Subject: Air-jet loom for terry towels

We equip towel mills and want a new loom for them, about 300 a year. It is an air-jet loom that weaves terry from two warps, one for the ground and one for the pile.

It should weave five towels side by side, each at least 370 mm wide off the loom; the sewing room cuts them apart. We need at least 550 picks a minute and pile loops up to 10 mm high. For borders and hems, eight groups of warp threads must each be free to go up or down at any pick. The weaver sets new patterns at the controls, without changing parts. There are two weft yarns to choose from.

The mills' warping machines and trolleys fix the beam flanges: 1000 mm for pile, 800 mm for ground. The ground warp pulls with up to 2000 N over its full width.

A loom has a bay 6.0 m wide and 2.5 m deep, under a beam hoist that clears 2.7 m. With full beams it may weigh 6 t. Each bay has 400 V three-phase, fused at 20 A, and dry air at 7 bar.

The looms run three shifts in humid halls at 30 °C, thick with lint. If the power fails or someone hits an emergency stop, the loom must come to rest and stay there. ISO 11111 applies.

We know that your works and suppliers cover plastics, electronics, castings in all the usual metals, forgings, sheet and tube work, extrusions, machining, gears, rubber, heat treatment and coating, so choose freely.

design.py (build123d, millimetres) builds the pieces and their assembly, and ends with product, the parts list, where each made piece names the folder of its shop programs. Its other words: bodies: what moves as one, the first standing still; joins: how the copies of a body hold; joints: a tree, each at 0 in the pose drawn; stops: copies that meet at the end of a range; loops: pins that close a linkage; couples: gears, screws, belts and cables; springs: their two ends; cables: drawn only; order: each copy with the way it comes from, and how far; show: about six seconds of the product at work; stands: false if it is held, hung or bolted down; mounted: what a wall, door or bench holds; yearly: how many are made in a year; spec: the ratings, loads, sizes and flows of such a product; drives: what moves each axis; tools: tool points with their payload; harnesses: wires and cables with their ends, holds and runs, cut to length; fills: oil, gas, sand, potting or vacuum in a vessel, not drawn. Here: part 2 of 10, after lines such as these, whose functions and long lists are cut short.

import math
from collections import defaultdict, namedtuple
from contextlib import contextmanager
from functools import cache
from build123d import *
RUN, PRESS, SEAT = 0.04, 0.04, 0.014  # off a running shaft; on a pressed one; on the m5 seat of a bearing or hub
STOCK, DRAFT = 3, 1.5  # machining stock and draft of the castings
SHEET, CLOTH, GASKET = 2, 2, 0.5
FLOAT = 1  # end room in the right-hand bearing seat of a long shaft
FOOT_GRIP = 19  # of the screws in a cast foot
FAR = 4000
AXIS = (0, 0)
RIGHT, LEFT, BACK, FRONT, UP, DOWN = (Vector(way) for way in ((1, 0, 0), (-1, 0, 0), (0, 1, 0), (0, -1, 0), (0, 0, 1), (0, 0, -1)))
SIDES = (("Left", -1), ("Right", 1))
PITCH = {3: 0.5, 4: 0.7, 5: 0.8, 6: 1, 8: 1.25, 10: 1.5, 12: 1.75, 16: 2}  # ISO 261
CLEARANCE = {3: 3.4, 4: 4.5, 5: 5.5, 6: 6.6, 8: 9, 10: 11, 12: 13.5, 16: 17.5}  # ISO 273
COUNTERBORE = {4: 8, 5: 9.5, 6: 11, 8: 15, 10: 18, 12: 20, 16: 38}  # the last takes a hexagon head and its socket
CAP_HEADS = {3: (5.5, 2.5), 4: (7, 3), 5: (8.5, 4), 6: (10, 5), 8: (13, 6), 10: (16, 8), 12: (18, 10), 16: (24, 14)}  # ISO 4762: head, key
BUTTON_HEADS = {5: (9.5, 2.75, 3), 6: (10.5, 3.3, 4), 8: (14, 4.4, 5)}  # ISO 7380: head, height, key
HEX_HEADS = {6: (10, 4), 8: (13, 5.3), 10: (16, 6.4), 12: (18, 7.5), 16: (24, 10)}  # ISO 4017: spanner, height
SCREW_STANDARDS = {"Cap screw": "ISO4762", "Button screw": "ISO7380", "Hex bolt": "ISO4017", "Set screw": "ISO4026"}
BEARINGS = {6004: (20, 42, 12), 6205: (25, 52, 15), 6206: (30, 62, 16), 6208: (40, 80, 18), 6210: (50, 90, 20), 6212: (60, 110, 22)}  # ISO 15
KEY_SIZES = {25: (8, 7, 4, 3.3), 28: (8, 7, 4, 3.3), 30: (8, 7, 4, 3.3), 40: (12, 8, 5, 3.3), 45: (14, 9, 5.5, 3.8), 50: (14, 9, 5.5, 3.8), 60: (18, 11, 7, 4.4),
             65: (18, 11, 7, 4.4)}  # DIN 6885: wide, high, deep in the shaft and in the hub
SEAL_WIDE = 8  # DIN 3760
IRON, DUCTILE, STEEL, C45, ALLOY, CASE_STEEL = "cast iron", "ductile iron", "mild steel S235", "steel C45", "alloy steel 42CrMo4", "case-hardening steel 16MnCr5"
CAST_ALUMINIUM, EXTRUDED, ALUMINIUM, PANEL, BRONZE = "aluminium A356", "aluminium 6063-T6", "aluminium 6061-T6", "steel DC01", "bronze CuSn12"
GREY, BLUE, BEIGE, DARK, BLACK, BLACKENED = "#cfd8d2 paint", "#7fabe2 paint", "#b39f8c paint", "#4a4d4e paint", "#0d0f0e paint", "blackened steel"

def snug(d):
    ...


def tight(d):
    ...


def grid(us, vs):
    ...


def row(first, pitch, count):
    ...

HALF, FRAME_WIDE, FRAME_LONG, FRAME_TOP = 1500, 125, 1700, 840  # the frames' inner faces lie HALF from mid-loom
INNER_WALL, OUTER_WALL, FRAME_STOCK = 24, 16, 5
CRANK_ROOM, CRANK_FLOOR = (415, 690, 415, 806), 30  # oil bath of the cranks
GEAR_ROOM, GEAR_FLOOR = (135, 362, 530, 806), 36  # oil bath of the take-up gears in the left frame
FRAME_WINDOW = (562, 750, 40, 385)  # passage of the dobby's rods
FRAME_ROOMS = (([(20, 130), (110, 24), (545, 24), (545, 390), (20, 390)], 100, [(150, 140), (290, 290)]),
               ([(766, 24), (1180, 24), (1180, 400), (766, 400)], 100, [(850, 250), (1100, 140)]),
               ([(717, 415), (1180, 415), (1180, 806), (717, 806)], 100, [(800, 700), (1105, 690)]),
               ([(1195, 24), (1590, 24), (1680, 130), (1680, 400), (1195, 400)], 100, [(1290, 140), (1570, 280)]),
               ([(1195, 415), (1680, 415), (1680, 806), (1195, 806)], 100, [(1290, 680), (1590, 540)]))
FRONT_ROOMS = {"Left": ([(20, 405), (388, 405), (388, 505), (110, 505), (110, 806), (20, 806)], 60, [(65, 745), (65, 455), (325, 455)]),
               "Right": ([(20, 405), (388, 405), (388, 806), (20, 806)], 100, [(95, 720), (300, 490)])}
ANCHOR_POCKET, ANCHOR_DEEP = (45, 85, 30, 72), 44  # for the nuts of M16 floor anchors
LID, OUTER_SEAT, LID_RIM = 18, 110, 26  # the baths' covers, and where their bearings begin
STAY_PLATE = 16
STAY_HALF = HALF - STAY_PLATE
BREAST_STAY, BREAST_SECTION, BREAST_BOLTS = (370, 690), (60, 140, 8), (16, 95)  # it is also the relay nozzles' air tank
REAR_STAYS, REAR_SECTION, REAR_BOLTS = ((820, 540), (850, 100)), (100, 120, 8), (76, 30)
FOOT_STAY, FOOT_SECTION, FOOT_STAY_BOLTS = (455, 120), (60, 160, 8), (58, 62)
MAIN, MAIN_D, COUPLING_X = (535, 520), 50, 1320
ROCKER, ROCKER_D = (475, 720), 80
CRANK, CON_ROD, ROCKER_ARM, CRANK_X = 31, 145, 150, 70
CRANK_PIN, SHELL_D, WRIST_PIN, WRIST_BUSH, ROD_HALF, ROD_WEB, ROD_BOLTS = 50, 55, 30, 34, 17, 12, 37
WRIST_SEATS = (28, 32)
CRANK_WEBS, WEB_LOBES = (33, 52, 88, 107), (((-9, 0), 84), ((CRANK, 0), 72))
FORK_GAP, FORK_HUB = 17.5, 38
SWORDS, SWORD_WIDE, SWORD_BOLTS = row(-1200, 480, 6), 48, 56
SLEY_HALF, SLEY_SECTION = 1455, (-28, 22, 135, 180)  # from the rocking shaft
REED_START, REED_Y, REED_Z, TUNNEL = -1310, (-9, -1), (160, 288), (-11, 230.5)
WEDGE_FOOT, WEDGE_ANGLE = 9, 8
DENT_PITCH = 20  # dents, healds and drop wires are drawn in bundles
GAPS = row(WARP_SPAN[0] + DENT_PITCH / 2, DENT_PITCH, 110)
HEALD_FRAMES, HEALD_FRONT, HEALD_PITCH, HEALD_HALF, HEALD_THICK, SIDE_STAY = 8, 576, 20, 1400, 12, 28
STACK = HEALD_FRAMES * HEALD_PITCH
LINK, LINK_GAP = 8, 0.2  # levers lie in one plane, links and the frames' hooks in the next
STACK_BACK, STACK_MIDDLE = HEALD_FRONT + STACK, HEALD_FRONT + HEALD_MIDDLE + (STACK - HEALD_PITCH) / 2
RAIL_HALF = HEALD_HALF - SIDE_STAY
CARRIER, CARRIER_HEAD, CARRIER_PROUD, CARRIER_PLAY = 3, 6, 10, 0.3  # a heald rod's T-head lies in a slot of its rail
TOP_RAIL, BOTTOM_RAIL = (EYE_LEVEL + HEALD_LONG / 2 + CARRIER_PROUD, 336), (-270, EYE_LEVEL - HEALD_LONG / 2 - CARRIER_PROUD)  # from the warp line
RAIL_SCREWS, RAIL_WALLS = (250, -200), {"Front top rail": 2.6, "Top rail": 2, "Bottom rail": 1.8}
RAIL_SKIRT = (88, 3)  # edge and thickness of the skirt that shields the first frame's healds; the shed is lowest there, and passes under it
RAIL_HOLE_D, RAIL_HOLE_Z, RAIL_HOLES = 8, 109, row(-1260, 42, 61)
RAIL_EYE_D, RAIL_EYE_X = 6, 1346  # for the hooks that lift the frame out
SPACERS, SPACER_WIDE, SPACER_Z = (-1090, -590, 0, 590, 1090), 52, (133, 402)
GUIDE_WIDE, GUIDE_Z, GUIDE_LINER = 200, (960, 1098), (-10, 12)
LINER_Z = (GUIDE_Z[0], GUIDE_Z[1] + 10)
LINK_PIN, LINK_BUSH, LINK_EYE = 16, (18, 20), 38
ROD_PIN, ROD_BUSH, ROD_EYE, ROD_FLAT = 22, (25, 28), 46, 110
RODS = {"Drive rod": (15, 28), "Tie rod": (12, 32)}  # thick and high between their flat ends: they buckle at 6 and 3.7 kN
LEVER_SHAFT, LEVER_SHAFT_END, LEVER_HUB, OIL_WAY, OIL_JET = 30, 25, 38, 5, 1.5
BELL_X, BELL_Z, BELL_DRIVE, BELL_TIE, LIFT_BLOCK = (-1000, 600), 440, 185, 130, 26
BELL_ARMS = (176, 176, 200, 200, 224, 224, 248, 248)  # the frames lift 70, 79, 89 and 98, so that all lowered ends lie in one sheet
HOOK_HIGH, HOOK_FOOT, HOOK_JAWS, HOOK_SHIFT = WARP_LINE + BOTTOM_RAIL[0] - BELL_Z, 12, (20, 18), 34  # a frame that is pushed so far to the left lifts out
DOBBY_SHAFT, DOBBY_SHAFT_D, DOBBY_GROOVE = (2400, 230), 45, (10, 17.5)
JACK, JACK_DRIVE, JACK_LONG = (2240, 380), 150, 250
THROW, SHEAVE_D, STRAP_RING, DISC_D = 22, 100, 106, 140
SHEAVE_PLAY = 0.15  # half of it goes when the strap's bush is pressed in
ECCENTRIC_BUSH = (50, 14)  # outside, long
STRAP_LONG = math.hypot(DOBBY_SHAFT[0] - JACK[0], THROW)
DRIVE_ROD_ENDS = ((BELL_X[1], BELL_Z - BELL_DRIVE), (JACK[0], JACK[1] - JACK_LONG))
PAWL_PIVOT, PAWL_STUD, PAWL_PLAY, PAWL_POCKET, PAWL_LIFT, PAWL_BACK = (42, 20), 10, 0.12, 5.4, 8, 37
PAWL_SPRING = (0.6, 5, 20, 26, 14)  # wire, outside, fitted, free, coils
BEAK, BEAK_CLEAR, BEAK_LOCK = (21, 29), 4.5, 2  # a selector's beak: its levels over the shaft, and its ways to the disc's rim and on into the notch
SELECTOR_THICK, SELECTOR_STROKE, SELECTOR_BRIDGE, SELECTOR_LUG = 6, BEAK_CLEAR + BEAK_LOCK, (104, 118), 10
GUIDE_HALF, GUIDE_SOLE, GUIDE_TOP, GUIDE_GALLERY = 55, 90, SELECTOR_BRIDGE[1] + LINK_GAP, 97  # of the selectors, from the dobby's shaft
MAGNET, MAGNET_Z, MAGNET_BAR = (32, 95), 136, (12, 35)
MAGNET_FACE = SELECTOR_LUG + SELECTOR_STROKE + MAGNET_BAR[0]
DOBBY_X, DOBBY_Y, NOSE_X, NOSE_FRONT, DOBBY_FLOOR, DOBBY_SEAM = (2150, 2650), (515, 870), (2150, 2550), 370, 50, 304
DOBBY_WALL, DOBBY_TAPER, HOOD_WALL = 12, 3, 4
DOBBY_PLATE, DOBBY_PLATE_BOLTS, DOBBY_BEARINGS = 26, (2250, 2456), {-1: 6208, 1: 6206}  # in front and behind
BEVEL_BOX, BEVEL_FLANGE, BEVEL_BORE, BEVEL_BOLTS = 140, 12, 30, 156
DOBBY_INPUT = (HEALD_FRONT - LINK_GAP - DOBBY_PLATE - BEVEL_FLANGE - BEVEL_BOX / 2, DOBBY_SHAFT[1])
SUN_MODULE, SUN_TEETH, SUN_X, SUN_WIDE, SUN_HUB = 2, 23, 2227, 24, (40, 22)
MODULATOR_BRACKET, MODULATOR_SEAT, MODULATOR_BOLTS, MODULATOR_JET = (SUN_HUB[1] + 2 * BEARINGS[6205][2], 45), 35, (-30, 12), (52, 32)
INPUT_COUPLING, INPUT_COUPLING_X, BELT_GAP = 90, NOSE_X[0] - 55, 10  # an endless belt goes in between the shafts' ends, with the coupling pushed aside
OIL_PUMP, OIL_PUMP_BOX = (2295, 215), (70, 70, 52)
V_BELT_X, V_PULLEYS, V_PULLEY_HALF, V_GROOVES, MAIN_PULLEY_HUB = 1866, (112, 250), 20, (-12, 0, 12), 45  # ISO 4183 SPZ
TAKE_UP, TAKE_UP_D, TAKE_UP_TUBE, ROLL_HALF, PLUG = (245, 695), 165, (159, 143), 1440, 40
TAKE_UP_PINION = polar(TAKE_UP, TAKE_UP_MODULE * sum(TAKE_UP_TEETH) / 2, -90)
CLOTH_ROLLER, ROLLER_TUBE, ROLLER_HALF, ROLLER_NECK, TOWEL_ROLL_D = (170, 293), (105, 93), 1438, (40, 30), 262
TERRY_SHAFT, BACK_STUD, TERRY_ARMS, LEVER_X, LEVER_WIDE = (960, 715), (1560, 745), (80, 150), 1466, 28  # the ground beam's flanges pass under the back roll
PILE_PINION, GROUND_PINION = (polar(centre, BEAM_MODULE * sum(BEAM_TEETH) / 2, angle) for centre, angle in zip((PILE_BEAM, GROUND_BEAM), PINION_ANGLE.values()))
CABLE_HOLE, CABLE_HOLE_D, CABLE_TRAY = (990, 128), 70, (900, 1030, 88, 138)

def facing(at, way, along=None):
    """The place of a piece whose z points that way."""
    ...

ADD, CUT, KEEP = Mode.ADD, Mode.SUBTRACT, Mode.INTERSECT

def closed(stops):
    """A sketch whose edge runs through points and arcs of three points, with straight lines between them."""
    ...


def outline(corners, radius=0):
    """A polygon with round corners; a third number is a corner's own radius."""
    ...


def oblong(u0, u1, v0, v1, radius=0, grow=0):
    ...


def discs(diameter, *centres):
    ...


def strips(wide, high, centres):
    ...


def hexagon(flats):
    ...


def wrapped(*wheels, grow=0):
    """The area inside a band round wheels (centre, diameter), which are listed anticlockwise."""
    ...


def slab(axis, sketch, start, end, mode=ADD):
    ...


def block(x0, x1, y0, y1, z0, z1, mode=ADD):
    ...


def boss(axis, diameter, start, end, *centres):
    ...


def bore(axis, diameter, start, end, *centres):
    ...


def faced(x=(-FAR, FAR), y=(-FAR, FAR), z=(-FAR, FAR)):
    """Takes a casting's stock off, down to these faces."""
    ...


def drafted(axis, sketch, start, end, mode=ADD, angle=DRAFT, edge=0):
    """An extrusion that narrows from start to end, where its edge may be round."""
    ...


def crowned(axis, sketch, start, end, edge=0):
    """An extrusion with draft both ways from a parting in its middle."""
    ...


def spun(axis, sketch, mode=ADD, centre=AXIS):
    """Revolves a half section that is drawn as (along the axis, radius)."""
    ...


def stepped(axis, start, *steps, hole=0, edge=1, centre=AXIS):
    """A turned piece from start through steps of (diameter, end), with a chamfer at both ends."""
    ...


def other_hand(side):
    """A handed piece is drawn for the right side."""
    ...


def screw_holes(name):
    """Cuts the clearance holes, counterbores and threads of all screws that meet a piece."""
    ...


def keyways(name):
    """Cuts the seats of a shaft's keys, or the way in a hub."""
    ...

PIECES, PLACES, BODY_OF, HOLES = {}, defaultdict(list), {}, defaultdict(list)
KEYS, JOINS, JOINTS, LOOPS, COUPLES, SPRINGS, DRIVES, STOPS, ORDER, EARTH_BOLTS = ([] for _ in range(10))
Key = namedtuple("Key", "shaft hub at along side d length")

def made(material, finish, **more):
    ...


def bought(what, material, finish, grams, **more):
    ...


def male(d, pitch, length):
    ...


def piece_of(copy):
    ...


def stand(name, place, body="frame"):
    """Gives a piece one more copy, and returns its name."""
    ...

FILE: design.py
def step(copies, *path, **how):
    """One step of the assembly; the path leads from the copies' places outward."""
    ORDER.append({"put": list(copies), **({"path": [tuple(move) for move in path]} if path else {}), **how})


def put(name, place, *path, body="frame", in_place=None, **joins):
    """Fits a new copy, and joins it to others: press="Hub-1"."""
    copy = stand(name, place, body)
    step([copy], *path, **({"in_place": in_place} if in_place else {}))
    JOINS.extend([copy, other, kind] for kind, others in joins.items() for other in ([others] if isinstance(others, str) else others))
    return copy


def put_unit(parts, place, *path):
    """Fits a bought unit, whose parts are given with their bodies."""
    copies = [stand(name, place, body) for name, body in parts.items()]
    step(copies, *path)
    return copies


@contextmanager
def aside(name, *path):
    """The steps within are built on the bench, and fitted as one."""
    first = len(ORDER)
    yield
    ORDER[first:] = [{"group": name, "steps": ORDER[first:]}]
    step([f"@{name}"], *path)


def hole(copy, at, way, d, deep, pitch=0):
    HOLES[piece_of(copy)].append((copy, tuple(at), tuple(way), d, round(deep, 2), pitch))


def screws(kind, d, length, spots, way, grip, through, into, sunk=0, path=(), singly=False):
    """Screws whose heads bear at spots and look that way; they pass a grip of the copies through, in counterbores if they are sunk."""
    name, way, through = f"{kind} M{d}x{length}", Vector(way), [through] if isinstance(through, str) else through
    PIECES[name] = {"bought": f"{SCREW_STANDARDS[kind]} M{d}x{length}"}
    for spot in map(Vector, spots):
        for copy in through:
            hole(copy, spot + way, way, CLEARANCE[d], grip + 2)
        if sunk:
            hole(through[0], spot + way * sunk, way, COUNTERBORE[d], sunk)
        hole(into, spot - way * grip, way, d, math.ceil(length - grip + 3.1 * PITCH[d]), PITCH[d])
    copies = [stand(name, facing(spot, way), BODY_OF[into]) for spot in spots]
    for lot in zip(copies) if singly else [copies]:
        step(lot, way * (length + sunk + 2), *path)
    return copies


def set_screw(tip, way, into, wall):
    """A set screw M6 in a wall, whose tip bears on a shaft."""
    name, tip, way = "Set screw M6x10", Vector(tip), Vector(way)
    PIECES[name] = {"bought": "ISO4026 M6x10"}
    hole(into, tip + way * wall, way, 6, wall + 1, PITCH[6])
    put(name, facing(tip + way * 10, way), way * (wall + 5), body=BODY_OF[into])


def key(shaft, hub, at, side, d, length, along=RIGHT, path=()):
    wide, high, sunk, _ = KEY_SIZES[d]
    name = f"Key {wide}x{high}x{length}"
    PIECES[name] = {"bought": f"parallel key DIN 6885 A {wide}x{high}x{length}", "material": C45, "finish": "steel"}
    KEYS.append(Key(shaft, hub, tuple(at), tuple(along), tuple(side), d, length))
    put(name, facing(Vector(at) + Vector(side) * (d / 2 - sunk), side, along), Vector(side) * 12, *path, body=BODY_OF[shaft])


def dowel(d, length, at, way, into):
    """A pin that reaches from at along the way from which it is pressed in."""
    name = f"Dowel pin {d}x{length}"
    PIECES[name] = {"bought": f"ISO2338 {d}x{length}"}
    return put(name, facing(at, way), Vector(way) * (length + 20), body=BODY_OF[into], press=into)


def bearing(number, at, way, housing, shaft, body, *path, on="frame"):
    """A ball bearing that reaches from at along a way. The housing belongs to the body on, the shaft to body."""
    rings = {f"Bearing {number} outer ring": on, f"Bearing {number} inner ring": body}
    PIECES.update({name: {"bought": f"BEARING {number}"} for name in rings})
    JOINS.extend([copy, other, "press"] for copy, other in zip(put_unit(rings, facing(at, way), *path), (housing, shaft)))


def seal(d, outside, at, way, housing, *path):
    name = f"Shaft seal {d}x{outside}x{SEAL_WIDE}"
    PIECES[name] = {"bought": f"rotary shaft seal {d} x {outside} x {SEAL_WIDE}, type A, nbr", "material": "rubber NBR", "finish": "black rubber"}
    put(name, facing(at, way), *path, press=housing)


def screw_in(name, at, way, into, deep, along=None):
    """A plug, cock or fitting in a port that is tapped so deep."""
    thread = PIECES[name]["threads"][0]
    hole(into, at, way, thread["d"], deep, thread["pitch"])
    return put(name, facing(at, way, along), Vector(way) * (5 - thread["to"][2]), body=BODY_OF[into])


def joint(name, at, axis=RIGHT, on="frame", kind="hinge", **more):
    JOINTS.append({"name": name, "type": kind, "on": on, "moves": name, "at": tuple(at), "axis": tuple(axis), **more})


def loop(first, second, at, axis=RIGHT):
    LOOPS.append({"between": [first, second], "at": tuple(at), "axis": tuple(axis)})


def couple(follows, drive, *between, **how):
    COUPLES.append({"follows": follows, "drive": drive, "between": between, **how})


def drive(name, by, rated, peak, speed, brake=False):
    DRIVES.append({"joint": name, "by": by, "rated": rated, "peak": peak, "speed": speed, "brake": brake})


# ================================================================ Standard parts
@cache
def make_cap_screw(d, length):
    head, socket = CAP_HEADS[d]
    with BuildPart() as screw:
        stepped("z", -length, (d, 0), (head, d), edge=min(0.6, d / 10))
        slab("z", hexagon(socket), 0.45 * d, d, CUT)
    return screw.part


@cache
def make_button_screw(d, length):
    head, high, socket = BUTTON_HEADS[d]
    with BuildPart() as screw:
        spun("z", closed([[(0, 0)], [(0, head / 2)], [(0.15 * high, head / 2), (0.66 * high, 0.38 * head), (high, 0.23 * head)], [(high, 0)]]))
        boss("z", d, -length, 0)
        slab("z", hexagon(socket), 0.4 * high, high, CUT)
    return screw.part


@cache
def make_hex_bolt(d, length):
    spanner, high = HEX_HEADS[d]
    with BuildPart() as bolt:
        stepped("z", -length, (d, high), edge=0.6)
        slab("z", hexagon(spanner), 0, high)
    return bolt.part


@cache
def make_set_screw(d, length):
    with BuildPart() as screw:
        stepped("z", -length, (d, 0), edge=0.6)
        slab("z", hexagon(d / 2), -0.65 * d, 0, CUT)
    return screw.part


@cache
def make_dowel_pin(d, length):
    return sleeve(0, d, 0, length, edge=d / 10)


def key_plan(wide, length):
    return wrapped((((wide - length) / 2, 0), wide), (((length - wide) / 2, 0), wide))


@cache
def make_key(wide, high, length):
    with BuildPart() as piece:
        slab("z", key_plan(wide, length), 0, high)
    return piece.part


def sleeve(inside, outside, start, end, axis="z", edge=0):
    """A plain ring, bush, tube or bar."""
    with BuildPart() as piece:
        stepped(axis, start, (outside, end), hole=inside, edge=edge)
    return piece.part


@cache
def make_bearing_inner_ring(number):
    d, outside, wide = BEARINGS[number]
    return sleeve(d, d + 0.32 * (outside - d), 0, wide)


@cache
def make_bearing_outer_ring(number):
    d, outside, wide = BEARINGS[number]
    with BuildPart() as piece:
        stepped("z", 0, (outside, wide), hole=d + 0.32 * (outside - d) + 0.1, edge=0)
        for start in (0, wide - 0.3):
            bore("z", outside - 0.32 * (outside - d), start, start + 0.3)
    return piece.part


@cache
def make_shaft_seal(d, outside, wide):
    with BuildPart() as piece:
        spun("z", outline([(0, d / 2 + 1), (0, outside / 2), (wide, outside / 2), (wide, outside / 2 - 2), (2, outside / 2 - 2), (2, d / 2 + 3), (wide - 1, d / 2 + 2),
                           (wide - 1, d / 2), (wide - 3, d / 2)]))
    return piece.part


# ================================================================ Frame
def frame_rooms(side):
    return (*FRAME_ROOMS, FRONT_ROOMS[side])


def frame_block(side):
    """The frame as its pattern leaves it in the sand, with the open baths."""
    top, spare = FRAME_WIDE + FRAME_STOCK, FRAME_STOCK + 2
    drafted("x", oblong(-spare, FRAME_LONG, -spare, FRAME_TOP + spare, 12), -FRAME_STOCK, top, angle=1.1)
    drafted("x", oblong(*FRAME_WINDOW, 24), top, -FRAME_STOCK, CUT)
    for room, floor in ((CRANK_ROOM, CRANK_FLOOR), (GEAR_ROOM, GEAR_FLOOR))[:1 + (side == "Left")]:
        drafted("x", oblong(*room, 30), top, floor, CUT, edge=6)


@cache
def frame_casting(side):
    with BuildPart() as casting:
        frame_block(side)
        for corners, d, centres in frame_rooms(side):
            drafted("x", outline(corners, 20), FRAME_WIDE - OUTER_WALL, INNER_WALL, CUT, edge=6)
            drafted("x", discs(d, *centres), FRAME_WIDE - OUTER_WALL, FRAME_WIDE + 2 * FRAME_STOCK, CUT, angle=3)
        other_hand(side)
    return casting.part


def frame_bores(side):
    """Seats of bearings, seals and studs: place, diameter, and both ends from the inner face."""
    bores = [(MAIN, 80, 0, SEAL_WIDE), (MAIN, 90, SEAL_WIDE, 40), (ROCKER, 100, 0, SEAL_WIDE), (ROCKER, 110, SEAL_WIDE, 40), (TERRY_SHAFT, 80, 0, 18 + FLOAT * (side == "Right")),
             (TERRY_SHAFT, 70, 18, 30), (BACK_STUD, WRIST_SEATS[0], 0, 30), (TAKE_UP, 70, 0, SEAL_WIDE), (CABLE_HOLE, CABLE_HOLE_D, 0, FRAME_WIDE)]
    if side == "Left":
        return bores + [(TAKE_UP, 80, SEAL_WIDE, 40), (TAKE_UP_PINION, 52, GEAR_FLOOR - 15, 40), (TAKE_UP_PINION, 44, GEAR_FLOOR - 17, 40), (GROUND_PINION, 62, 0, 16),
                        (GROUND_PINION, 52, 16, FRAME_WIDE)]
    return bores + [(TAKE_UP, 80, SEAL_WIDE, FRAME_WIDE), (CLOTH_ROLLER, 52, 0, SEAL_WIDE), (CLOTH_ROLLER, 62, SEAL_WIDE, FRAME_WIDE), (DOBBY_INPUT, 62, 100, FRAME_WIDE)]


def side_frame(side):
    """A cored box, machined on both sides, sole, top and front."""
    hand = dict(SIDES)[side]
    x0, x1, z0, z1 = ANCHOR_POCKET
    with BuildPart() as frame:
        add(frame_casting(side))
        faced((0, hand * FRAME_WIDE), (0, FAR), (0, FRAME_TOP))
        for centre, d, start, end in frame_bores(side):
            bore("x", d, hand * start, hand * end, centre)
        for start, end in ((0, ANCHOR_DEEP), (FRAME_LONG - ANCHOR_DEEP, FRAME_LONG)):
            slab("y", oblong(hand * x0, hand * x1, z0, z1, 5), start, end, CUT)
        screw_holes(f"{side} frame")
    return frame.part


@made(IRON, GREY)
def make_left_frame():
    return side_frame("Left")


@made(IRON, GREY)
def make_right_frame():
    return side_frame("Right")


def box_tube(name, axis, section, start, end):
    wide, high, wall = section
    with BuildPart() as tube:
        slab(axis, oblong(-wide / 2, wide / 2, -high / 2, high / 2, 1.5 * wall), start, end)
        slab(axis, oblong(-wide / 2, wide / 2, -high / 2, high / 2, wall / 2, -wall), start, end, CUT)
        screw_holes(name)
    return tube.part


def flat_piece(name, axis, sketch, start, end, *eyes):
    """A piece of one outline, with eyes (diameter, place, ...) and its screw holes."""
    with BuildPart() as piece:
        slab(axis, sketch, start, end)
        for d, *centres in eyes:
            bore(axis, d, start, end, *centres)
        screw_holes(name)
        keyways(name)
    return piece.part


@made(STEEL, GREY)
def make_breast_stay():
    return box_tube("Breast stay", "x", BREAST_SECTION, -STAY_HALF, STAY_HALF)


@made(STEEL, GREY)
def make_rear_stay():
    return box_tube("Rear stay", "x", REAR_SECTION, -STAY_HALF, STAY_HALF)


@made(STEEL, GREY)
def make_foot_stay():
    wide, high, wall = FOOT_SECTION
    with BuildPart() as stay:
        block(-STAY_HALF, STAY_HALF, -wide / 2, wide / 2, -high / 2, high / 2)
        block(-STAY_HALF, STAY_HALF, -wide / 2, wide / 2 - wall, wall - high / 2, high / 2 - wall, CUT)
        screw_holes("Foot stay")
    return stay.part


def stay_plate(name, half_wide, half_high):
    return flat_piece(name, "x", oblong(-half_wide, half_wide, -half_high, half_high, 10), -STAY_PLATE, 0)


@made(STEEL, GREY)
def make_breast_stay_plate():
    return stay_plate("Breast stay plate", 36, 114)


@made(STEEL, GREY)
def make_rear_stay_plate():
    return stay_plate("Rear stay plate", 98, 68)


@made(STEEL, GREY)
def make_foot_stay_plate():
    return stay_plate("Foot stay plate", 82, 88)


@made(STEEL, GREY)
def make_foot_clamp():
    """A block under the foot stay, which props it on the floor."""
    return flat_piece("Foot clamp", "z", oblong(-55, 55, -35, 15, 6), 0, FOOT_STAY[1] - FOOT_SECTION[1] / 2)


# ================================================================ Beat-up
@made(C45, "steel")
def make_rocking_shaft():
    end, seat, land = HALF + OUTER_SEAT + BEARINGS[6212][2] - 1, HALF + SEAL_WIDE, HALF - 10
    with BuildPart() as shaft:
        stepped("x", -end, (snug(60), -seat), (70, -land), (ROCKER_D, land), (70, seat), (snug(60), end))
        keyways("Rocking shaft")
    return shaft.part


@made(C45, "steel")
def make_main_shaft():
    return sleeve(0, MAIN_D, BELT_GAP - COUPLING_X, COUPLING_X - BELT_GAP, "x", 1)


def clamp_coupling(d, outside, long):
    with BuildPart() as coupling:
        stepped("x", -long / 2, (outside, long / 2), hole=d, edge=2)
        block(-long / 2, long / 2, -1, 1, 0, outside / 2, CUT)
    return coupling.part


@bought("rigid clamp coupling, bore 50, 90 x 120, 1400 N m", C45, BLACKENED, 4100)
def make_shaft_coupling():
    return clamp_coupling(MAIN_D, 90, 120)


def crank_journals(side):
    """The steps of both journals, each from its outer end toward the webs."""
    outer = (V_BELT_X + MAIN_PULLEY_HUB - 1 - HALF, (snug(45), 250)) if side == "Right" else (272, (25, 200), (snug(40), 146))
    return (COUPLING_X - HALF, (snug(MAIN_D), 28), (60, CRANK_WEBS[0])), (*outer, (snug(MAIN_D), OUTER_SEAT), (60, CRANK_WEBS[3]))


def crankshaft(side):
    start, left, right, end = CRANK_WEBS
    with BuildPart() as shaft:
        for first, *steps, (collar, web) in crank_journals(side):
            stepped("x", first, *steps, (collar, web + math.copysign(2, web - first)))
        for span in ((start, left), (right, end)):
            slab("x", wrapped(*WEB_LOBES), *span)
        boss("x", CRANK_PIN - RUN, left, right, (CRANK, 0))
        other_hand(side)
        keyways(f"{side} crankshaft")
        screw_holes(f"{side} crankshaft")
    return shaft.part


@made("ductile iron GJS-600", "steel")
def make_left_crankshaft():
    return crankshaft("Left")


@made("ductile iron GJS-600", "steel")
def make_right_crankshaft():
    return crankshaft("Right")


def shell_notch(way):
    slab("y", oblong(-4, 4, way * (SHELL_D / 2 - 4), way * (SHELL_D / 2 + 2), 1.6), 0, way * 5, CUT)


@made(ALLOY, "steel")
def make_connecting_rod():
    edge = ROD_BOLTS + 10
    with BuildPart() as rod:
        slab("x", outline([(0, -edge), (28, -edge, 6), (50, -25, 20), (CON_ROD + 25, -25, 24.9), (CON_ROD + 25, 25, 24.9), (50, 25, 20), (28, edge, 6), (0, edge)]), -ROD_HALF, ROD_HALF)
        for way in (-1, 1):
            slab("x", oblong(42, CON_ROD - 27, -15, 15, 11), way * ROD_WEB / 2, way * ROD_HALF, CUT)
        bore("x", SHELL_D, -ROD_HALF, ROD_HALF)
        bore("x", WRIST_BUSH, -ROD_HALF, ROD_HALF, (CON_ROD, 0))
        shell_notch(1)
        screw_holes("Connecting rod")
    return rod.part


@made(ALLOY, "steel")
def make_connecting_rod_cap():
    edge = ROD_BOLTS + 10
    with BuildPart() as cap:
        slab("x", outline([(0, edge), (-22, edge), (-22, 25, 6), (-40, 14, 12), (-40, -14, 12), (-22, -25, 6), (-22, -edge), (0, -edge)]), -ROD_HALF, ROD_HALF)
        bore("x", SHELL_D, -ROD_HALF, ROD_HALF)
        shell_notch(-1)
        screw_holes("Connecting rod cap")
    return cap.part


@bought("half bearing shell 50 x 55 x 34 with tang", "bronze", "bronze", 60)
def make_big_end_shell():
    with BuildPart() as shell:
        stepped("x", -ROD_HALF, (SHELL_D, ROD_HALF), hole=CRANK_PIN, edge=0)
        faced(y=(0, FAR))
        slab("y", oblong(-4, 4, SHELL_D / 2 - 2, SHELL_D / 2 + 2, 1.6), 0, 5)
    return shell.part


@bought("wrapped bronze bush 30 x 34 x 30 with graphite pockets", "bronze", "bronze", 50)
def make_wrist_bush():
    return sleeve(WRIST_PIN, WRIST_BUSH, 0, 30)


@made(CASE_STEEL, "steel")
def make_wrist_pin():
    """It is tight in both cheeks of the fork, and runs in the rod's bush."""
    with BuildPart() as pin:
        stepped("x", -FORK_HUB, (tight(WRIST_SEATS[0]), -FORK_GAP), (WRIST_PIN - RUN, FORK_GAP), (tight(WRIST_SEATS[1]), FORK_HUB))
    return pin.part


def casting(axis, sketch, start, end, edge=0):
    """A plain casting of one outline, parted in its middle."""
    with BuildPart() as piece:
        crowned(axis, sketch, start, end, edge)
    return piece.part


def rocker_lever_casting():
    return casting("x", wrapped((AXIS, 98), ((ROCKER_ARM, 0), 56)), -FORK_HUB - STOCK, FORK_HUB + STOCK)


@made(DUCTILE, "cast iron")
def make_rocker_lever():
    with BuildPart() as lever:
        add(rocker_lever_casting())
        faced((-FORK_HUB, FORK_HUB))
        slab("z", oblong(-FORK_GAP, FORK_GAP, ROCKER_ARM / 2, 2 * ROCKER_ARM, 11), -50, 50, CUT)
        bore("x", 60, -FORK_HUB, FORK_HUB)
        for d, way in zip(WRIST_SEATS, (-1, 1)):
            bore("x", d, 0, way * FORK_HUB, (ROCKER_ARM, 0))
        keyways("Rocker lever")
    return lever.part


def crank_cover_casting(side):
    with BuildPart() as piece:
        drafted("x", oblong(*CRANK_ROOM, 30, LID_RIM), FRAME_WIDE + LID + STOCK, FRAME_WIDE + GASKET - STOCK)
        drafted("x", crank_spigot(STOCK), FRAME_WIDE + GASKET - STOCK, OUTER_SEAT - STOCK)
        other_hand(side)
    return piece.part


def crank_spigot(grow=0):
    """The pad on a crank cover that holds both bearings."""
    return wrapped((MAIN, 118), (ROCKER, 118), grow=grow)


def crank_cover(side):
    hand = dict(SIDES)[side]
    with BuildPart() as cover:
        add(crank_cover_casting(side))
        faced((hand * (FRAME_WIDE + GASKET), hand * (FRAME_WIDE + LID)))
        slab("x", crank_spigot(), hand * OUTER_SEAT, hand * (FRAME_WIDE + GASKET))
        for centre, d, deep in ((ROCKER, 110, 22 + FLOAT * (hand > 0)), (ROCKER, 96, 25), (MAIN, 90, 20), (MAIN, 80, 40)):
            bore("x", d, hand * OUTER_SEAT, hand * (OUTER_SEAT + deep), centre)
        screw_holes(f"{side} crank cover")
    return cover.part


@made(IRON, GREY)
def make_left_crank_cover():
    return crank_cover("Left")


@made(IRON, GREY)
def make_right_crank_cover():
    return crank_cover("Right")


def bath_gasket(name, room, rim):
    return flat_piece(name, "x", oblong(*room, 30, rim - 1) - oblong(*room, 30), -GASKET / 2, GASKET / 2)


@made("card", "card")
def make_crank_gasket():
    return bath_gasket("Crank gasket", CRANK_ROOM, LID_RIM)


@made("card", "card")
def make_gear_gasket():
    return bath_gasket("Gear gasket", GEAR_ROOM, LID_RIM - 2)


def port_plug(d, long, spanner, high, cap=None):
    with BuildPart() as plug:
        boss("z", d, -long, 0)
        slab("z", hexagon(spanner), 0, high)
        if cap:
            stepped("z", high - 1, cap)
    return plug.part


@bought("oil filler plug M20x1.5 with breather", STEEL, "zinc steel", 70, threads=male(20, 1.5, 10))
def make_filler_plug():
    return port_plug(20, 10, 24, 8, (20, 18))


@bought("oil sight glass M20x1.5", "aluminium", "aluminium", 22, threads=male(20, 1.5, 10))
def make_oil_sight_glass():
    return port_plug(20, 10, 24, 7, (16, 9))


@bought("oil drain plug M20x1.5 with sealing ring", STEEL, "zinc steel", 45, threads=male(20, 1.5, 10))
def make_drain_plug():
    return port_plug(20, 10, 24, 8)


def sword_casting():
    front, back, top, _ = SLEY_SECTION
    ear = SWORD_BOLTS + 12
    corners = [(-ear, -STOCK, 0), (ear, -STOCK, 0), (ear, 26, 2), (44, 26), (back, 70, 30), (back, top + STOCK, 0), (front, top + STOCK, 0), (front, 70, 30), (-44, 26), (-ear, 26, 2)]
    with BuildPart() as piece:
        crowned("x", outline(corners, 4), -SWORD_WIDE / 2, SWORD_WIDE / 2)
        for way in (-1, 1):
            drafted("x", oblong(front + 8, back - 8, ROCKER_D / 2 + 9, top - 20, 10), way * SWORD_WIDE / 2, way * 5, CUT, 4, 3)
        for way in (-1, 1):
            drafted("x", discs(ROCKER_D - 2 * STOCK), way * SWORD_WIDE / 2, 0, CUT)
    return piece.part


@made(CAST_ALUMINIUM, "aluminium")
def make_sword():
    with BuildPart() as sword:
        add(sword_casting())
        faced(z=(1, SLEY_SECTION[2]))
        bore("x", ROCKER_D, -SWORD_WIDE, SWORD_WIDE)
        screw_holes("Sword")
    return sword.part


def counterweight_casting():
    ear = SWORD_BOLTS + 12
    return casting("x", outline([(ear, STOCK, 0), (-ear, STOCK, 0), (-ear, -32), (-45, -95), (45, -95), (ear, -32)], 20), -SWORD_WIDE / 2, SWORD_WIDE / 2)


@made(IRON, DARK)
def make_counterweight():
    with BuildPart() as weight:
        add(counterweight_casting())
        faced(z=(-FAR, -1))
        bore("x", ROCKER_D, -SWORD_WIDE, SWORD_WIDE)
        screw_holes("Counterweight")
    return weight.part


def wedge_flank(z):
    return WEDGE_FOOT + (z - REED_Z[0]) * math.tan(math.radians(WEDGE_ANGLE)), z


def sley_section():
    front, back, sole, top = SLEY_SECTION
    return outline([(front, sole, 1), (back, sole, 1), (back, top, 3), wedge_flank(top), wedge_flank(REED_Z[0]), (REED_Y[0], REED_Z[0]), (REED_Y[0], top), (front, top, 1)])


@made(EXTRUDED, "aluminium")
def make_sley():
    return flat_piece("Sley", "x", sley_section(), -SLEY_HALF, SLEY_HALF)


def wedge_section():
    low, high = REED_Z[0] + 3, SLEY_SECTION[3] + 1
    return outline([(REED_Y[1], low), wedge_flank(low), wedge_flank(high), (REED_Y[1], high)])


@made(EXTRUDED, "aluminium")
def make_reed_wedge():
    return flat_piece("Reed wedge", "x", wedge_section(), REED_START, SLEY_HALF)


@bought("profile reed for air-jet looms, 2765 long, 128 high, 11.8 dents a cm", "stainless steel 304", "stainless steel", 9000)
def make_reed():
    (front, back), (low, high), (y, z) = REED_Y, REED_Z, TUNNEL
    dent = [(front + 2, low), (back - 2, low), (back - 2, high), (front + 2, high), (front + 2, z + 16), (y - 4, z + 6), (y - 4, z + 3), (y + 3, z + 3), (y + 3, z - 3),
            (y - 4, z - 4), (front + 2, z - 16)]
    with BuildPart() as reed:
        slab("x", outline(dent), REED_START, SLEY_HALF)
        block(REED_START, SLEY_HALF, front, back, low, low + 20)
        slab("x", oblong(front - 2, back + 2, high - 16, high, 3), REED_START, SLEY_HALF)
        slab("y", strips(6, high - low - 40, [(x, (low + high) / 2 + 2) for x in row(GAPS[0], DENT_PITCH, 136)]), y - 5, back, CUT)
    return reed.part


# ================================================================ Heald frames
def carrier_section(edge, way, play=0):
    """A heald rod on the edge of a rail that lies that way from it."""
    side = [((CARRIER + play) / 2, -CARRIER_PROUD), ((CARRIER + play) / 2, CARRIER), ((CARRIER_HEAD + play) / 2, CARRIER), ((CARRIER_HEAD + play) / 2, 2 * CARRIER + play)]
    return outline([(hand * y, edge + way * z) for hand in (1, -1) for y, z in side[::hand]])


def heald_rail_section(name):
    """A hollow rail with a slot for its heald rod, solid where it is drilled."""
    top, wall = name != "Bottom rail", RAIL_WALLS[name]
    (low, high), screw = (TOP_RAIL, RAIL_SCREWS[0]) if top else (BOTTOM_RAIL, RAIL_SCREWS[1])
    cells = ((low + 9, screw - 5), (screw + 5, high - 3)) if top else ((low + 20, screw - 5), (screw + 5, high - 9))
    with BuildSketch() as section:
        add(oblong(0, HEALD_THICK, low, high, 1))
        if name == "Front top rail":
            add(oblong(0, RAIL_SKIRT[1], RAIL_SKIRT[0], low + 6, 1))
        for cell in cells:
            add(oblong(wall, HEALD_THICK - wall, *cell, 1), mode=CUT)
        add(Pos(HEALD_THICK / 2, 0) * (carrier_section(low, 1, CARRIER_PLAY) if top else carrier_section(high, -1, CARRIER_PLAY)), mode=CUT)
    return section.sketch


@made(EXTRUDED, "#e4ecf0 paint")
def make_front_top_rail():
    with BuildPart() as rail:
        slab("x", heald_rail_section("Front top rail"), -RAIL_HALF, RAIL_HALF)
        bore("y", RAIL_HOLE_D, 0, RAIL_SKIRT[1], *grid(RAIL_HOLES, [RAIL_HOLE_Z]))
        bore("y", RAIL_EYE_D, 0, HEALD_THICK, *grid((-RAIL_EYE_X, RAIL_EYE_X), RAIL_SCREWS[:1]))
        screw_holes("Front top rail")
    return rail.part


@made(EXTRUDED, "#e4ecf0 paint")
def make_top_rail():
    return flat_piece("Top rail", "x", heald_rail_section("Top rail"), -RAIL_HALF, RAIL_HALF)


@made(EXTRUDED, "#e4ecf0 paint")
def make_bottom_rail():
    return flat_piece("Bottom rail", "x", heald_rail_section("Bottom rail"), -RAIL_HALF, RAIL_HALF)


def side_stay_section():
    return outline([(0, -HEALD_THICK / 2), (SIDE_STAY, -HEALD_THICK / 2, 1), (SIDE_STAY, HEALD_THICK / 2, 1), (0, HEALD_THICK / 2)])


@made(EXTRUDED, "aluminium")
def make_side_stay():
    with BuildPart() as stay:
        slab("z", side_stay_section(), BOTTOM_RAIL[0], TOP_RAIL[1] + 6)
        screw_holes("Side stay")
    return stay.part


def comb(low, high, thick):
    """Bundles of flat wires across the warp."""
    slab("y", strips(DENT_PITCH - 6, high - low, [(x + DENT_PITCH / 2, (low + high) / 2) for x in GAPS[:-1]]), -thick / 2, thick / 2)


@bought("flat steel healds 280, eye in the middle, on two T-headed carrier rods, set of 800", "stainless steel 420", "#33352e paint", 3900)
def make_heald_set():
    with BuildPart() as healds:
        for edge, way in ((TOP_RAIL[0], 1), (BOTTOM_RAIL[1], -1)):
            slab("x", carrier_section(edge, way), -RAIL_HALF, RAIL_HALF)
        comb(BOTTOM_RAIL[1] + CARRIER, TOP_RAIL[0] - CARRIER, CARRIER)
    return healds.part


@made("beech", "beech")
def make_frame_spacer():
    """A saddle on the top rail, which keeps the frames apart."""
    half, (low, high) = HEALD_PITCH / 2 - 0.5, SPACER_Z
    with BuildPart() as spacer:
        slab("x", outline([(-half + 2, low), (half - 2, low), (half, low + 30), (half, high, 4), (-half, high, 4), (-half, low + 30)]), -SPACER_WIDE / 2, SPACER_WIDE / 2)
        slab("x", oblong(-HEALD_THICK / 2, HEALD_THICK / 2, 0, TOP_RAIL[1] + 4.5, 4.5), -SPACER_WIDE, SPACER_WIDE, CUT)
    return spacer.part


@made(C45, BLACKENED)
def make_frame_hook():
    """A fork for the block on a bell crank, open to the right. Its bolt stands in a window, and shims under its foot set the frame's height."""
    top, jaw, (root, tip) = HOOK_HIGH, (LIFT_BLOCK + LINK_GAP / 2) / 2, HOOK_JAWS
    corners = [(-36, -27, 14), (tip, -27), (tip, -jaw, 1.5), (-root, -jaw), (-root, jaw), (tip, jaw, 1.5), (tip, 27), (12, 60, 30), (12, top - 90, 30), (24, top - 60, 30), (24, top - 20, 8),
               (38, top - 10), (38, top, 0), (-38, top, 0), (-38, top - 10), (-24, top - 20, 8), (-24, top - 60, 30), (-12, top - 90, 30), (-12, 60, 30), (-36, 22, 20)]
    with BuildPart() as hook:
        slab("y", outline(corners, 3.2), -LINK / 2, LINK / 2)
        slab("y", oblong(-14, 14, top - HOOK_FOOT - 36, top - HOOK_FOOT, 4), -LINK, LINK, CUT)
        screw_holes("Frame hook")
    return hook.part


def inboard_bracket(face, low, high, wide, top=18):
    """A casting that reaches in from the frame's top, over the terry links, to an upright face; x counts from the heald frames' edge."""
    edge, sole = HALF - HEALD_HALF, FRAME_TOP - STOCK - 2
    corners = [(edge + 2, sole, 0), (edge + 112, sole, 0), (edge + 112, FRAME_TOP + 27, 5), (edge + 34, FRAME_TOP + 27), (edge + 22, low - 20), (face + top + 4, low + 24),
               (face + top + 4, high, 5), (face - STOCK - 2, high, 0), (face - STOCK - 2, low, 0), (edge - 6, low - 42)]
    return casting("y", outline(corners, 10), -wide / 2, wide / 2)


def frame_guide_casting():
    return inboard_bracket(GUIDE_LINER[1], *GUIDE_Z, GUIDE_WIDE, 30)


@made(IRON, GREY)
def make_frame_guide():
    with BuildPart() as guide:
        add(frame_guide_casting())
        faced((GUIDE_LINER[1], FAR), z=(FRAME_TOP, FAR))
        screw_holes("Frame guide")
    return guide.part


@made("acetal (POM)", "black plastic")
def make_guide_liner():
    with BuildPart() as liner:
        block(*GUIDE_LINER, -GUIDE_WIDE / 2, GUIDE_WIDE / 2, *LINER_Z)
        slab("z", strips(20, HEALD_THICK + 2 * LINK_GAP, grid([LINK_GAP - 10], row((HEALD_PITCH - STACK) / 2, HEALD_PITCH, HEALD_FRAMES))), *LINER_Z, CUT)
        screw_holes("Guide liner")
    return liner.part


# ================================================================ Undermotion and dobby
def link_outline(long, eye, waist):
    eye, half = eye / 2, waist / 2
    side = [(-eye, eye, eye - 0.1), (eye, eye, 30), (2.5 * eye, half, 30), (long - 2.5 * eye, half, 30), (long - eye, eye, 30), (long + eye, eye, eye - 0.1)]
    return outline([*side, *((u, -v, r) for u, v, r in side[::-1])])


def link(name, long):
    """A flat link of the terry motion, with a bush in each eye."""
    return flat_piece(name, "x", link_outline(long, LINK_EYE, 26), 0, LINK, (LINK_BUSH[1], AXIS, (long, 0)))


def long_rod(name, long):
    """A rod that is thick against buckling; its ends are milled flat to pass between the levers."""
    thick, high = RODS[name]
    with BuildPart() as rod:
        slab("y", link_outline(long, ROD_EYE, high), (LINK - thick) / 2, (LINK + thick) / 2)
        for end, (start, stop) in grid((0, long), ((-thick, 0), (LINK, LINK + thick))):
            block(end - ROD_FLAT, end + ROD_FLAT, start, stop, -ROD_EYE, ROD_EYE, CUT)
        bore("y", ROD_BUSH[1], 0, LINK, AXIS, (long, 0))
    return rod.part


@made(STEEL, BLACKENED)
def make_tie_rod():
    return long_rod("Tie rod", BELL_X[1] - BELL_X[0])


@made(STEEL, BLACKENED)
def make_drive_rod():
    return long_rod("Drive rod", math.dist(*DRIVE_ROD_ENDS))


@bought("wrapped bush 18 x 20 x 8, PTFE-lined, runs dry", "bronze", "bronze", 4)
def make_link_bush():
    return sleeve(*LINK_BUSH, 0, LINK)


@bought("wrapped bush 25 x 28 x 8, PTFE-lined, runs dry", "bronze", "bronze", 8)
def make_rod_bush():
    return sleeve(*ROD_BUSH, 0, LINK)


def lift_block_section():
    return square(LIFT_BLOCK, 3.5)


@made("sintered bronze", "bronze")
def make_lift_block():
    """Soaked in oil; it rocks on a bell crank's pin and slides in the frame's hook."""
    return flat_piece("Lift block", "y", lift_block_section(), 0, LINK, (LINK_BUSH[0],))


def shoulder_pin(axis, shank, seat=LINK_PIN, bush=LINK_BUSH):
    """A pin that is pressed into a lever up to its shoulder; its head keeps the link on."""
    neck = LINK + 2 * LINK_GAP
    with BuildPart() as pin:
        stepped(axis, -shank, (tight(seat), 0), (bush[0] - RUN, neck), (bush[1] + 4, neck + 2.6), edge=0.5)
    return pin.part


@made(CASE_STEEL, "steel")
def make_link_pin():
    return shoulder_pin("y", LINK)


@made(CASE_STEEL, "steel")
def make_rod_pin():
    return shoulder_pin("y", LINK, ROD_PIN, ROD_BUSH)


@made(BRONZE, "bronze")
def make_lever_hub():
    with BuildPart() as hub:
        stepped("y", 0, (tight(LEVER_HUB), LINK), (44, HEALD_PITCH - LINK_GAP), hole=LEVER_SHAFT, edge=0.5)
    return hub.part


@made(C45, BLACKENED)
def make_bell_crank():
    """The hole that takes the block's pin sets the frame's lift."""
    long, low = max(BELL_ARMS) + 20, -BELL_DRIVE - ROD_EYE / 2
    corners = [(-38, 38, 37), (-23, low, 21), (23, low, 21), (36, -36, 40), (long, -20, 18), (long, 20, 18)]
    return flat_piece("Bell crank", "y", outline(corners), 0, LINK, (LEVER_HUB,), (LINK_PIN, *grid(sorted(set(BELL_ARMS)), [0])), (ROD_PIN, (0, -BELL_DRIVE), (0, -BELL_TIE)))

@made(C45, BLACKENED)
def make_jack():
    return flat_piece("Jack", "y", wrapped((AXIS, 62), ((0, -JACK_LONG), 54)), 0, LINK, (LEVER_HUB,), (ROD_PIN, (0, -JACK_DRIVE), (0, -JACK_LONG)))


@made(C45, "steel")
def make_lever_shaft():
    """Oil or grease comes in at its rear end, and out under each hub."""
    with BuildPart() as shaft:
        stepped("y", -DOBBY_PLATE, (tight(LEVER_SHAFT_END), -LINK_GAP), (LEVER_SHAFT - RUN, STACK), (tight(LEVER_SHAFT_END), STACK + DOBBY_PLATE))
        bore("y", OIL_WAY, HEALD_PITCH / 4, STACK + DOBBY_PLATE)
        bore("z", OIL_JET, 0, LEVER_SHAFT, *grid([0], row(HEALD_PITCH / 2, HEALD_PITCH, HEALD_FRAMES)))
        screw_holes("Lever shaft")
    return shaft.part


def front_cheek_casting():
    sole, face = FOOT_STAY[0] + FOOT_SECTION[0] / 2, HEALD_FRONT - LINK_GAP
    corners = [(sole - STOCK, 90, 0), (sole + 34, 90), (sole + 44, 200, 60), (face - 8, BELL_Z - 50, 8), (face + STOCK, BELL_Z - 32, 0), (face + STOCK, BELL_Z + 32, 0),
               (face - 40, BELL_Z + 32), (face - 40, BELL_Z - 40, 40), (sole + 8, 215, 8), (sole - STOCK, 198, 0)]
    return casting("x", outline(corners, 6), -32, 32)


@made(IRON, DARK)
def make_front_cheek():
    with BuildPart() as cheek:
        add(front_cheek_casting())
        faced(y=(FOOT_STAY[0] + FOOT_SECTION[0] / 2, HEALD_FRONT - LINK_GAP))
        bore("y", LEVER_SHAFT_END, 0, FAR, (0, BELL_Z))
        screw_holes("Front cheek")
    return cheek.part


def rear_cheek_casting():
    y, sole = REAR_STAYS[1][0], REAR_STAYS[1][1] + REAR_SECTION[1] / 2
    corners = [(y - 62, sole - STOCK, 0), (y + 44, sole - STOCK, 0), (y + 44, sole + 24), (y - 26, sole + 24), (STACK_BACK + 36, BELL_Z - 40, 40), (STACK_BACK + 22, BELL_Z + 32),
               (STACK_BACK - STOCK, BELL_Z + 32, 0), (STACK_BACK - STOCK, BELL_Z - 32, 0), (STACK_BACK + 8, BELL_Z - 55)]
    return casting("x", outline(corners, 6), -32, 32)


@made(IRON, DARK)
def make_rear_cheek():
    with BuildPart() as cheek:
        add(rear_cheek_casting())
        faced(y=(STACK_BACK, FAR), z=(REAR_STAYS[1][1] + REAR_SECTION[1] / 2, FAR))
        bore("y", LEVER_SHAFT_END, 0, FAR, (0, BELL_Z))
        screw_holes("Rear cheek")
    return cheek.part


@made(ALLOY, "steel")
def make_dobby_shaft():
    wide, floor = DOBBY_GROOVE
    with BuildPart() as shaft:
        stepped("y", -150, (tight(BEVEL_BORE), -DOBBY_PLATE), (snug(40), -3), (DOBBY_SHAFT_D - RUN, STACK + 3), (snug(30), STACK + 19))
        for way in (-1, 1):
            slab("z", oblong(-wide / 2, wide / 2, -4.5, STACK + 10, 4.1), way * floor, way * DOBBY_SHAFT_D, CUT)
        keyways("Dobby shaft")
    return shaft.part


def pawl_pocket():
    top, mouth = PAWL_BACK + PAWL_SPRING[2], BEAK[1] + 0.3
    return outline([(-14, 0), (80, 0), (80, mouth), (57, mouth), (48, 38), (8, 50), (8, top), (-8, top), (-8, 50), (-14, 50)], 2.6)


def disc_notch():
    """A selector's beak drops into it as the pawl's nose leaves the shaft."""
    return oblong(58, 80, BEAK[0] - 0.7, BEAK[1] + 0.3, 2.1)


@made(ALLOY, "steel")
def make_eccentric():
    """A sheave that runs loose on the dobby shaft, with a disc that carries the pawl on a stud and is locked by its notch."""
    with BuildPart() as eccentric:
        boss("y", DISC_D, 0, LINK)
        slab("y", pawl_pocket(), 0, PAWL_POCKET, CUT)
        slab("y", disc_notch(), 0, LINK, CUT)
        boss("y", PAWL_STUD - PAWL_PLAY, 0, PAWL_POCKET, PAWL_PIVOT)
        boss("y", SHEAVE_D - SHEAVE_PLAY, LINK, HEALD_PITCH - LINK_GAP, (THROW, 0))
        bore("y", ECCENTRIC_BUSH[0], 0, HEALD_PITCH)
    return eccentric.part


@bought("wrapped bronze bush 45 x 50 x 14 with oil pockets", "bronze", "bronze", 45)
def make_eccentric_bush():
    return sleeve(DOBBY_SHAFT_D, ECCENTRIC_BUSH[0], 0, ECCENTRIC_BUSH[1])


@made(ALLOY, BLACKENED)
def make_pawl():
    """Its nose lies in a groove of the shaft; when a selector stops its tail, the nose lifts out."""
    (x, z), nose, tip = PAWL_PIVOT, DOBBY_GROOVE[0] / 2 - 0.25, DOBBY_GROOVE[1] + 0.5
    corners = [(-nose, tip, 1), (nose, tip, 1), (nose, 24, 1), (20, 22, 6), (x - 6, z - 11, 8), (x + 8, z - 11, 8), (x + 18, z - 4, 6), (x + 29, z - 4, 1), (x + 27, z + 4, 1),
               (x + 18, z + 4, 6), (x + 6, z + 12, 10), (14, PAWL_BACK, 10), (-8, PAWL_BACK, 2), (-8, 25, 1), (-nose, 24, 1)]
    return flat_piece("Pawl", "y", outline(corners), LINK_GAP, PAWL_POCKET - LINK_GAP, (PAWL_STUD, PAWL_PIVOT))


@made("spring steel", "steel")
def make_pawl_spring():
    return coil_spring(*PAWL_SPRING)


@made(ALLOY, BLACKENED)
def make_selector():
    """A slide astride the disc. A beak that is pushed against the rim stops the pawl's tail, drops into the notch, and holds the frame up or down."""
    (low, high), (under, over), top = BEAK, SELECTOR_BRIDGE, MAGNET_Z + 7
    near, far = (math.sqrt((DISC_D / 2) ** 2 - z**2) + BEAK_CLEAR for z in BEAK)
    right = [(77, under, 8), (77, high), (far, high, 0.5), (near, low, 0.5), (86, low), (88, over, 10), (SELECTOR_LUG, over), (SELECTOR_LUG, top)]
    left = [(-SELECTOR_LUG, top), (-SELECTOR_LUG, over), (-88, over, 10), (-86, -high), (-far, -high, 0.5), (-near, -low, 0.5), (-77, -low), (-77, under, 8)]
    return flat_piece("Selector", "y", outline(right + left, LINK_GAP), -SELECTOR_THICK / 2, SELECTOR_THICK / 2)


@made(IRON, "cast iron")
def make_selector_guide():
    """The selectors slide in its slots; its gallery squirts oil on each eccentric."""
    half, first = STACK / 2 + DOBBY_PLATE, (LINK - STACK) / 2
    with BuildPart() as guide:
        block(-GUIDE_HALF, GUIDE_HALF, -half, half, GUIDE_SOLE, GUIDE_TOP)
        slab("z", strips(2 * GUIDE_HALF, SELECTOR_THICK + 2 * LINK_GAP, grid([0], row(first, HEALD_PITCH, HEALD_FRAMES))), SELECTOR_BRIDGE[0] - RUN, GUIDE_TOP, CUT)
        bore("y", OIL_WAY, -half, half, (0, GUIDE_GALLERY))
        bore("z", OIL_JET, GUIDE_SOLE, GUIDE_GALLERY, *grid([0], row(HEALD_PITCH - 2 - STACK / 2, HEALD_PITCH, HEALD_FRAMES)))
        screw_holes("Selector guide")
    return guide.part


@made(STEEL, "zinc steel")
def make_magnet_bar():
    """It keeps the selectors in their slots, ends their stroke, and carries every other solenoid."""
    half = (STACK + HEALD_PITCH - LINK) / 2 + DOBBY_PLATE
    return flat_piece("Magnet bar", "x", oblong(-half, half, GUIDE_TOP, GUIDE_TOP + MAGNET_BAR[1]), MAGNET_FACE - MAGNET_BAR[0], MAGNET_FACE)


SELECTOR_SOLENOID = "double solenoid 32 x 95, oil-tight, spring-centred, 6.5 each way, 24 V, 14 W, 6 N, nose M16x1.5"


@bought(SELECTOR_SOLENOID, STEEL, "zinc steel", 400, threads=male(16, 1.5, 10))
def make_selector_magnet():
    with BuildPart() as magnet:
        stepped("z", -10, (16, 0), MAGNET)
        bore("z", 6.1, -10, 25)
        bore("z", 12.1, 25, 70)
    return magnet.part


@bought(SELECTOR_SOLENOID, STEEL, "steel", 40, threads=male(3, 0.5, 8))
def make_selector_plunger():
    reach = MAGNET_FACE - SELECTOR_LUG
    with BuildPart() as plunger:
        stepped("z", -8, (3, 0), (6, reach + 32), (12, reach + 63), edge=0.3)
    return plunger.part


@bought("gear pump for oil, 24 V, 12 W, 1.5 l/min, with suction pipe, strainer and two push-in outlets 6", "aluminium", "aluminium", 650)
def make_oil_pump():
    with BuildPart() as pump:
        add(lugged_box("Oil pump", *OIL_PUMP_BOX))
        stepped("y", 0, (12, DOBBY_FLOOR + DOBBY_WALL + 10 - OIL_PUMP[1]), centre=(0, OIL_PUMP_BOX[2] - 7))
    return pump.part


@made(C45, BLACKENED)
def make_eccentric_strap():
    return flat_piece("Eccentric strap", "y", wrapped((AXIS, STRAP_RING + 24), ((STRAP_LONG, 0), ROD_EYE)), 0, LINK, (STRAP_RING,), (ROD_BUSH[1], (STRAP_LONG, 0)))


@made(BRONZE, "bronze")
def make_strap_bush():
    return sleeve(SHEAVE_D, STRAP_RING + 2 * PRESS, 0, LINK, edge=0.5)


def dobby_plate_casting(way):
    """A bearing plate whose face lies at y = 0, with its foot that way."""
    (x, z), sole = DOBBY_SHAFT, DOBBY_FLOOR + DOBBY_WALL
    left, top = DOBBY_PLATE_BOLTS[0] - 24, z + GUIDE_SOLE + STOCK
    ear, right = (SUN_X - MODULATOR_SEAT, x + 70) if way < 0 else (JACK[0] - 38, x + 80)
    corners = [(left, sole - STOCK - 1, 0), (right, sole - STOCK - 1, 0), (right, z + 60), (x + GUIDE_HALF, top, 0), (x - GUIDE_HALF, top, 0), (JACK[0] + 34, top - 20),
               (JACK[0] + 24, JACK[1] + 28), (JACK[0] - 28, JACK[1] + 28), (ear, z + 60), (ear, z - 55), (left, z - 100)]
    with BuildPart() as plate:
        drafted("y", outline(corners, 16), -way * STOCK, way * (DOBBY_PLATE + STOCK))
        drafted("y", oblong(left + 2, right - 2, sole - STOCK, sole + 26, 3), -way * STOCK, way * (DOBBY_PLATE + 36))
    return plate.part


def dobby_plate(name, way):
    sole, (_, seat, wide) = DOBBY_FLOOR + DOBBY_WALL, BEARINGS[DOBBY_BEARINGS[way]]
    with BuildPart() as plate:
        add(dobby_plate_casting(way))
        faced(y=(0, way * FAR), z=(sole, FAR))
        block(DOBBY_SHAFT[0] - GUIDE_HALF - 15, FAR, -FAR, FAR, DOBBY_SHAFT[1] + GUIDE_SOLE, FAR, CUT)
        block(0, FAR, way * DOBBY_PLATE, way * FAR, sole + 90, FAR, CUT)
        block(0, FAR, way * (DOBBY_PLATE + 8), way * FAR, sole + FOOT_GRIP, FAR, CUT)
        for centre, d, deep in ((DOBBY_SHAFT, seat, wide + 3 - LINK_GAP * (way < 0)), (DOBBY_SHAFT, seat - 10, FAR), (JACK, LEVER_SHAFT_END, FAR)):
            bore("y", d, 0, way * deep, centre)
        screw_holes(name)
    return plate.part
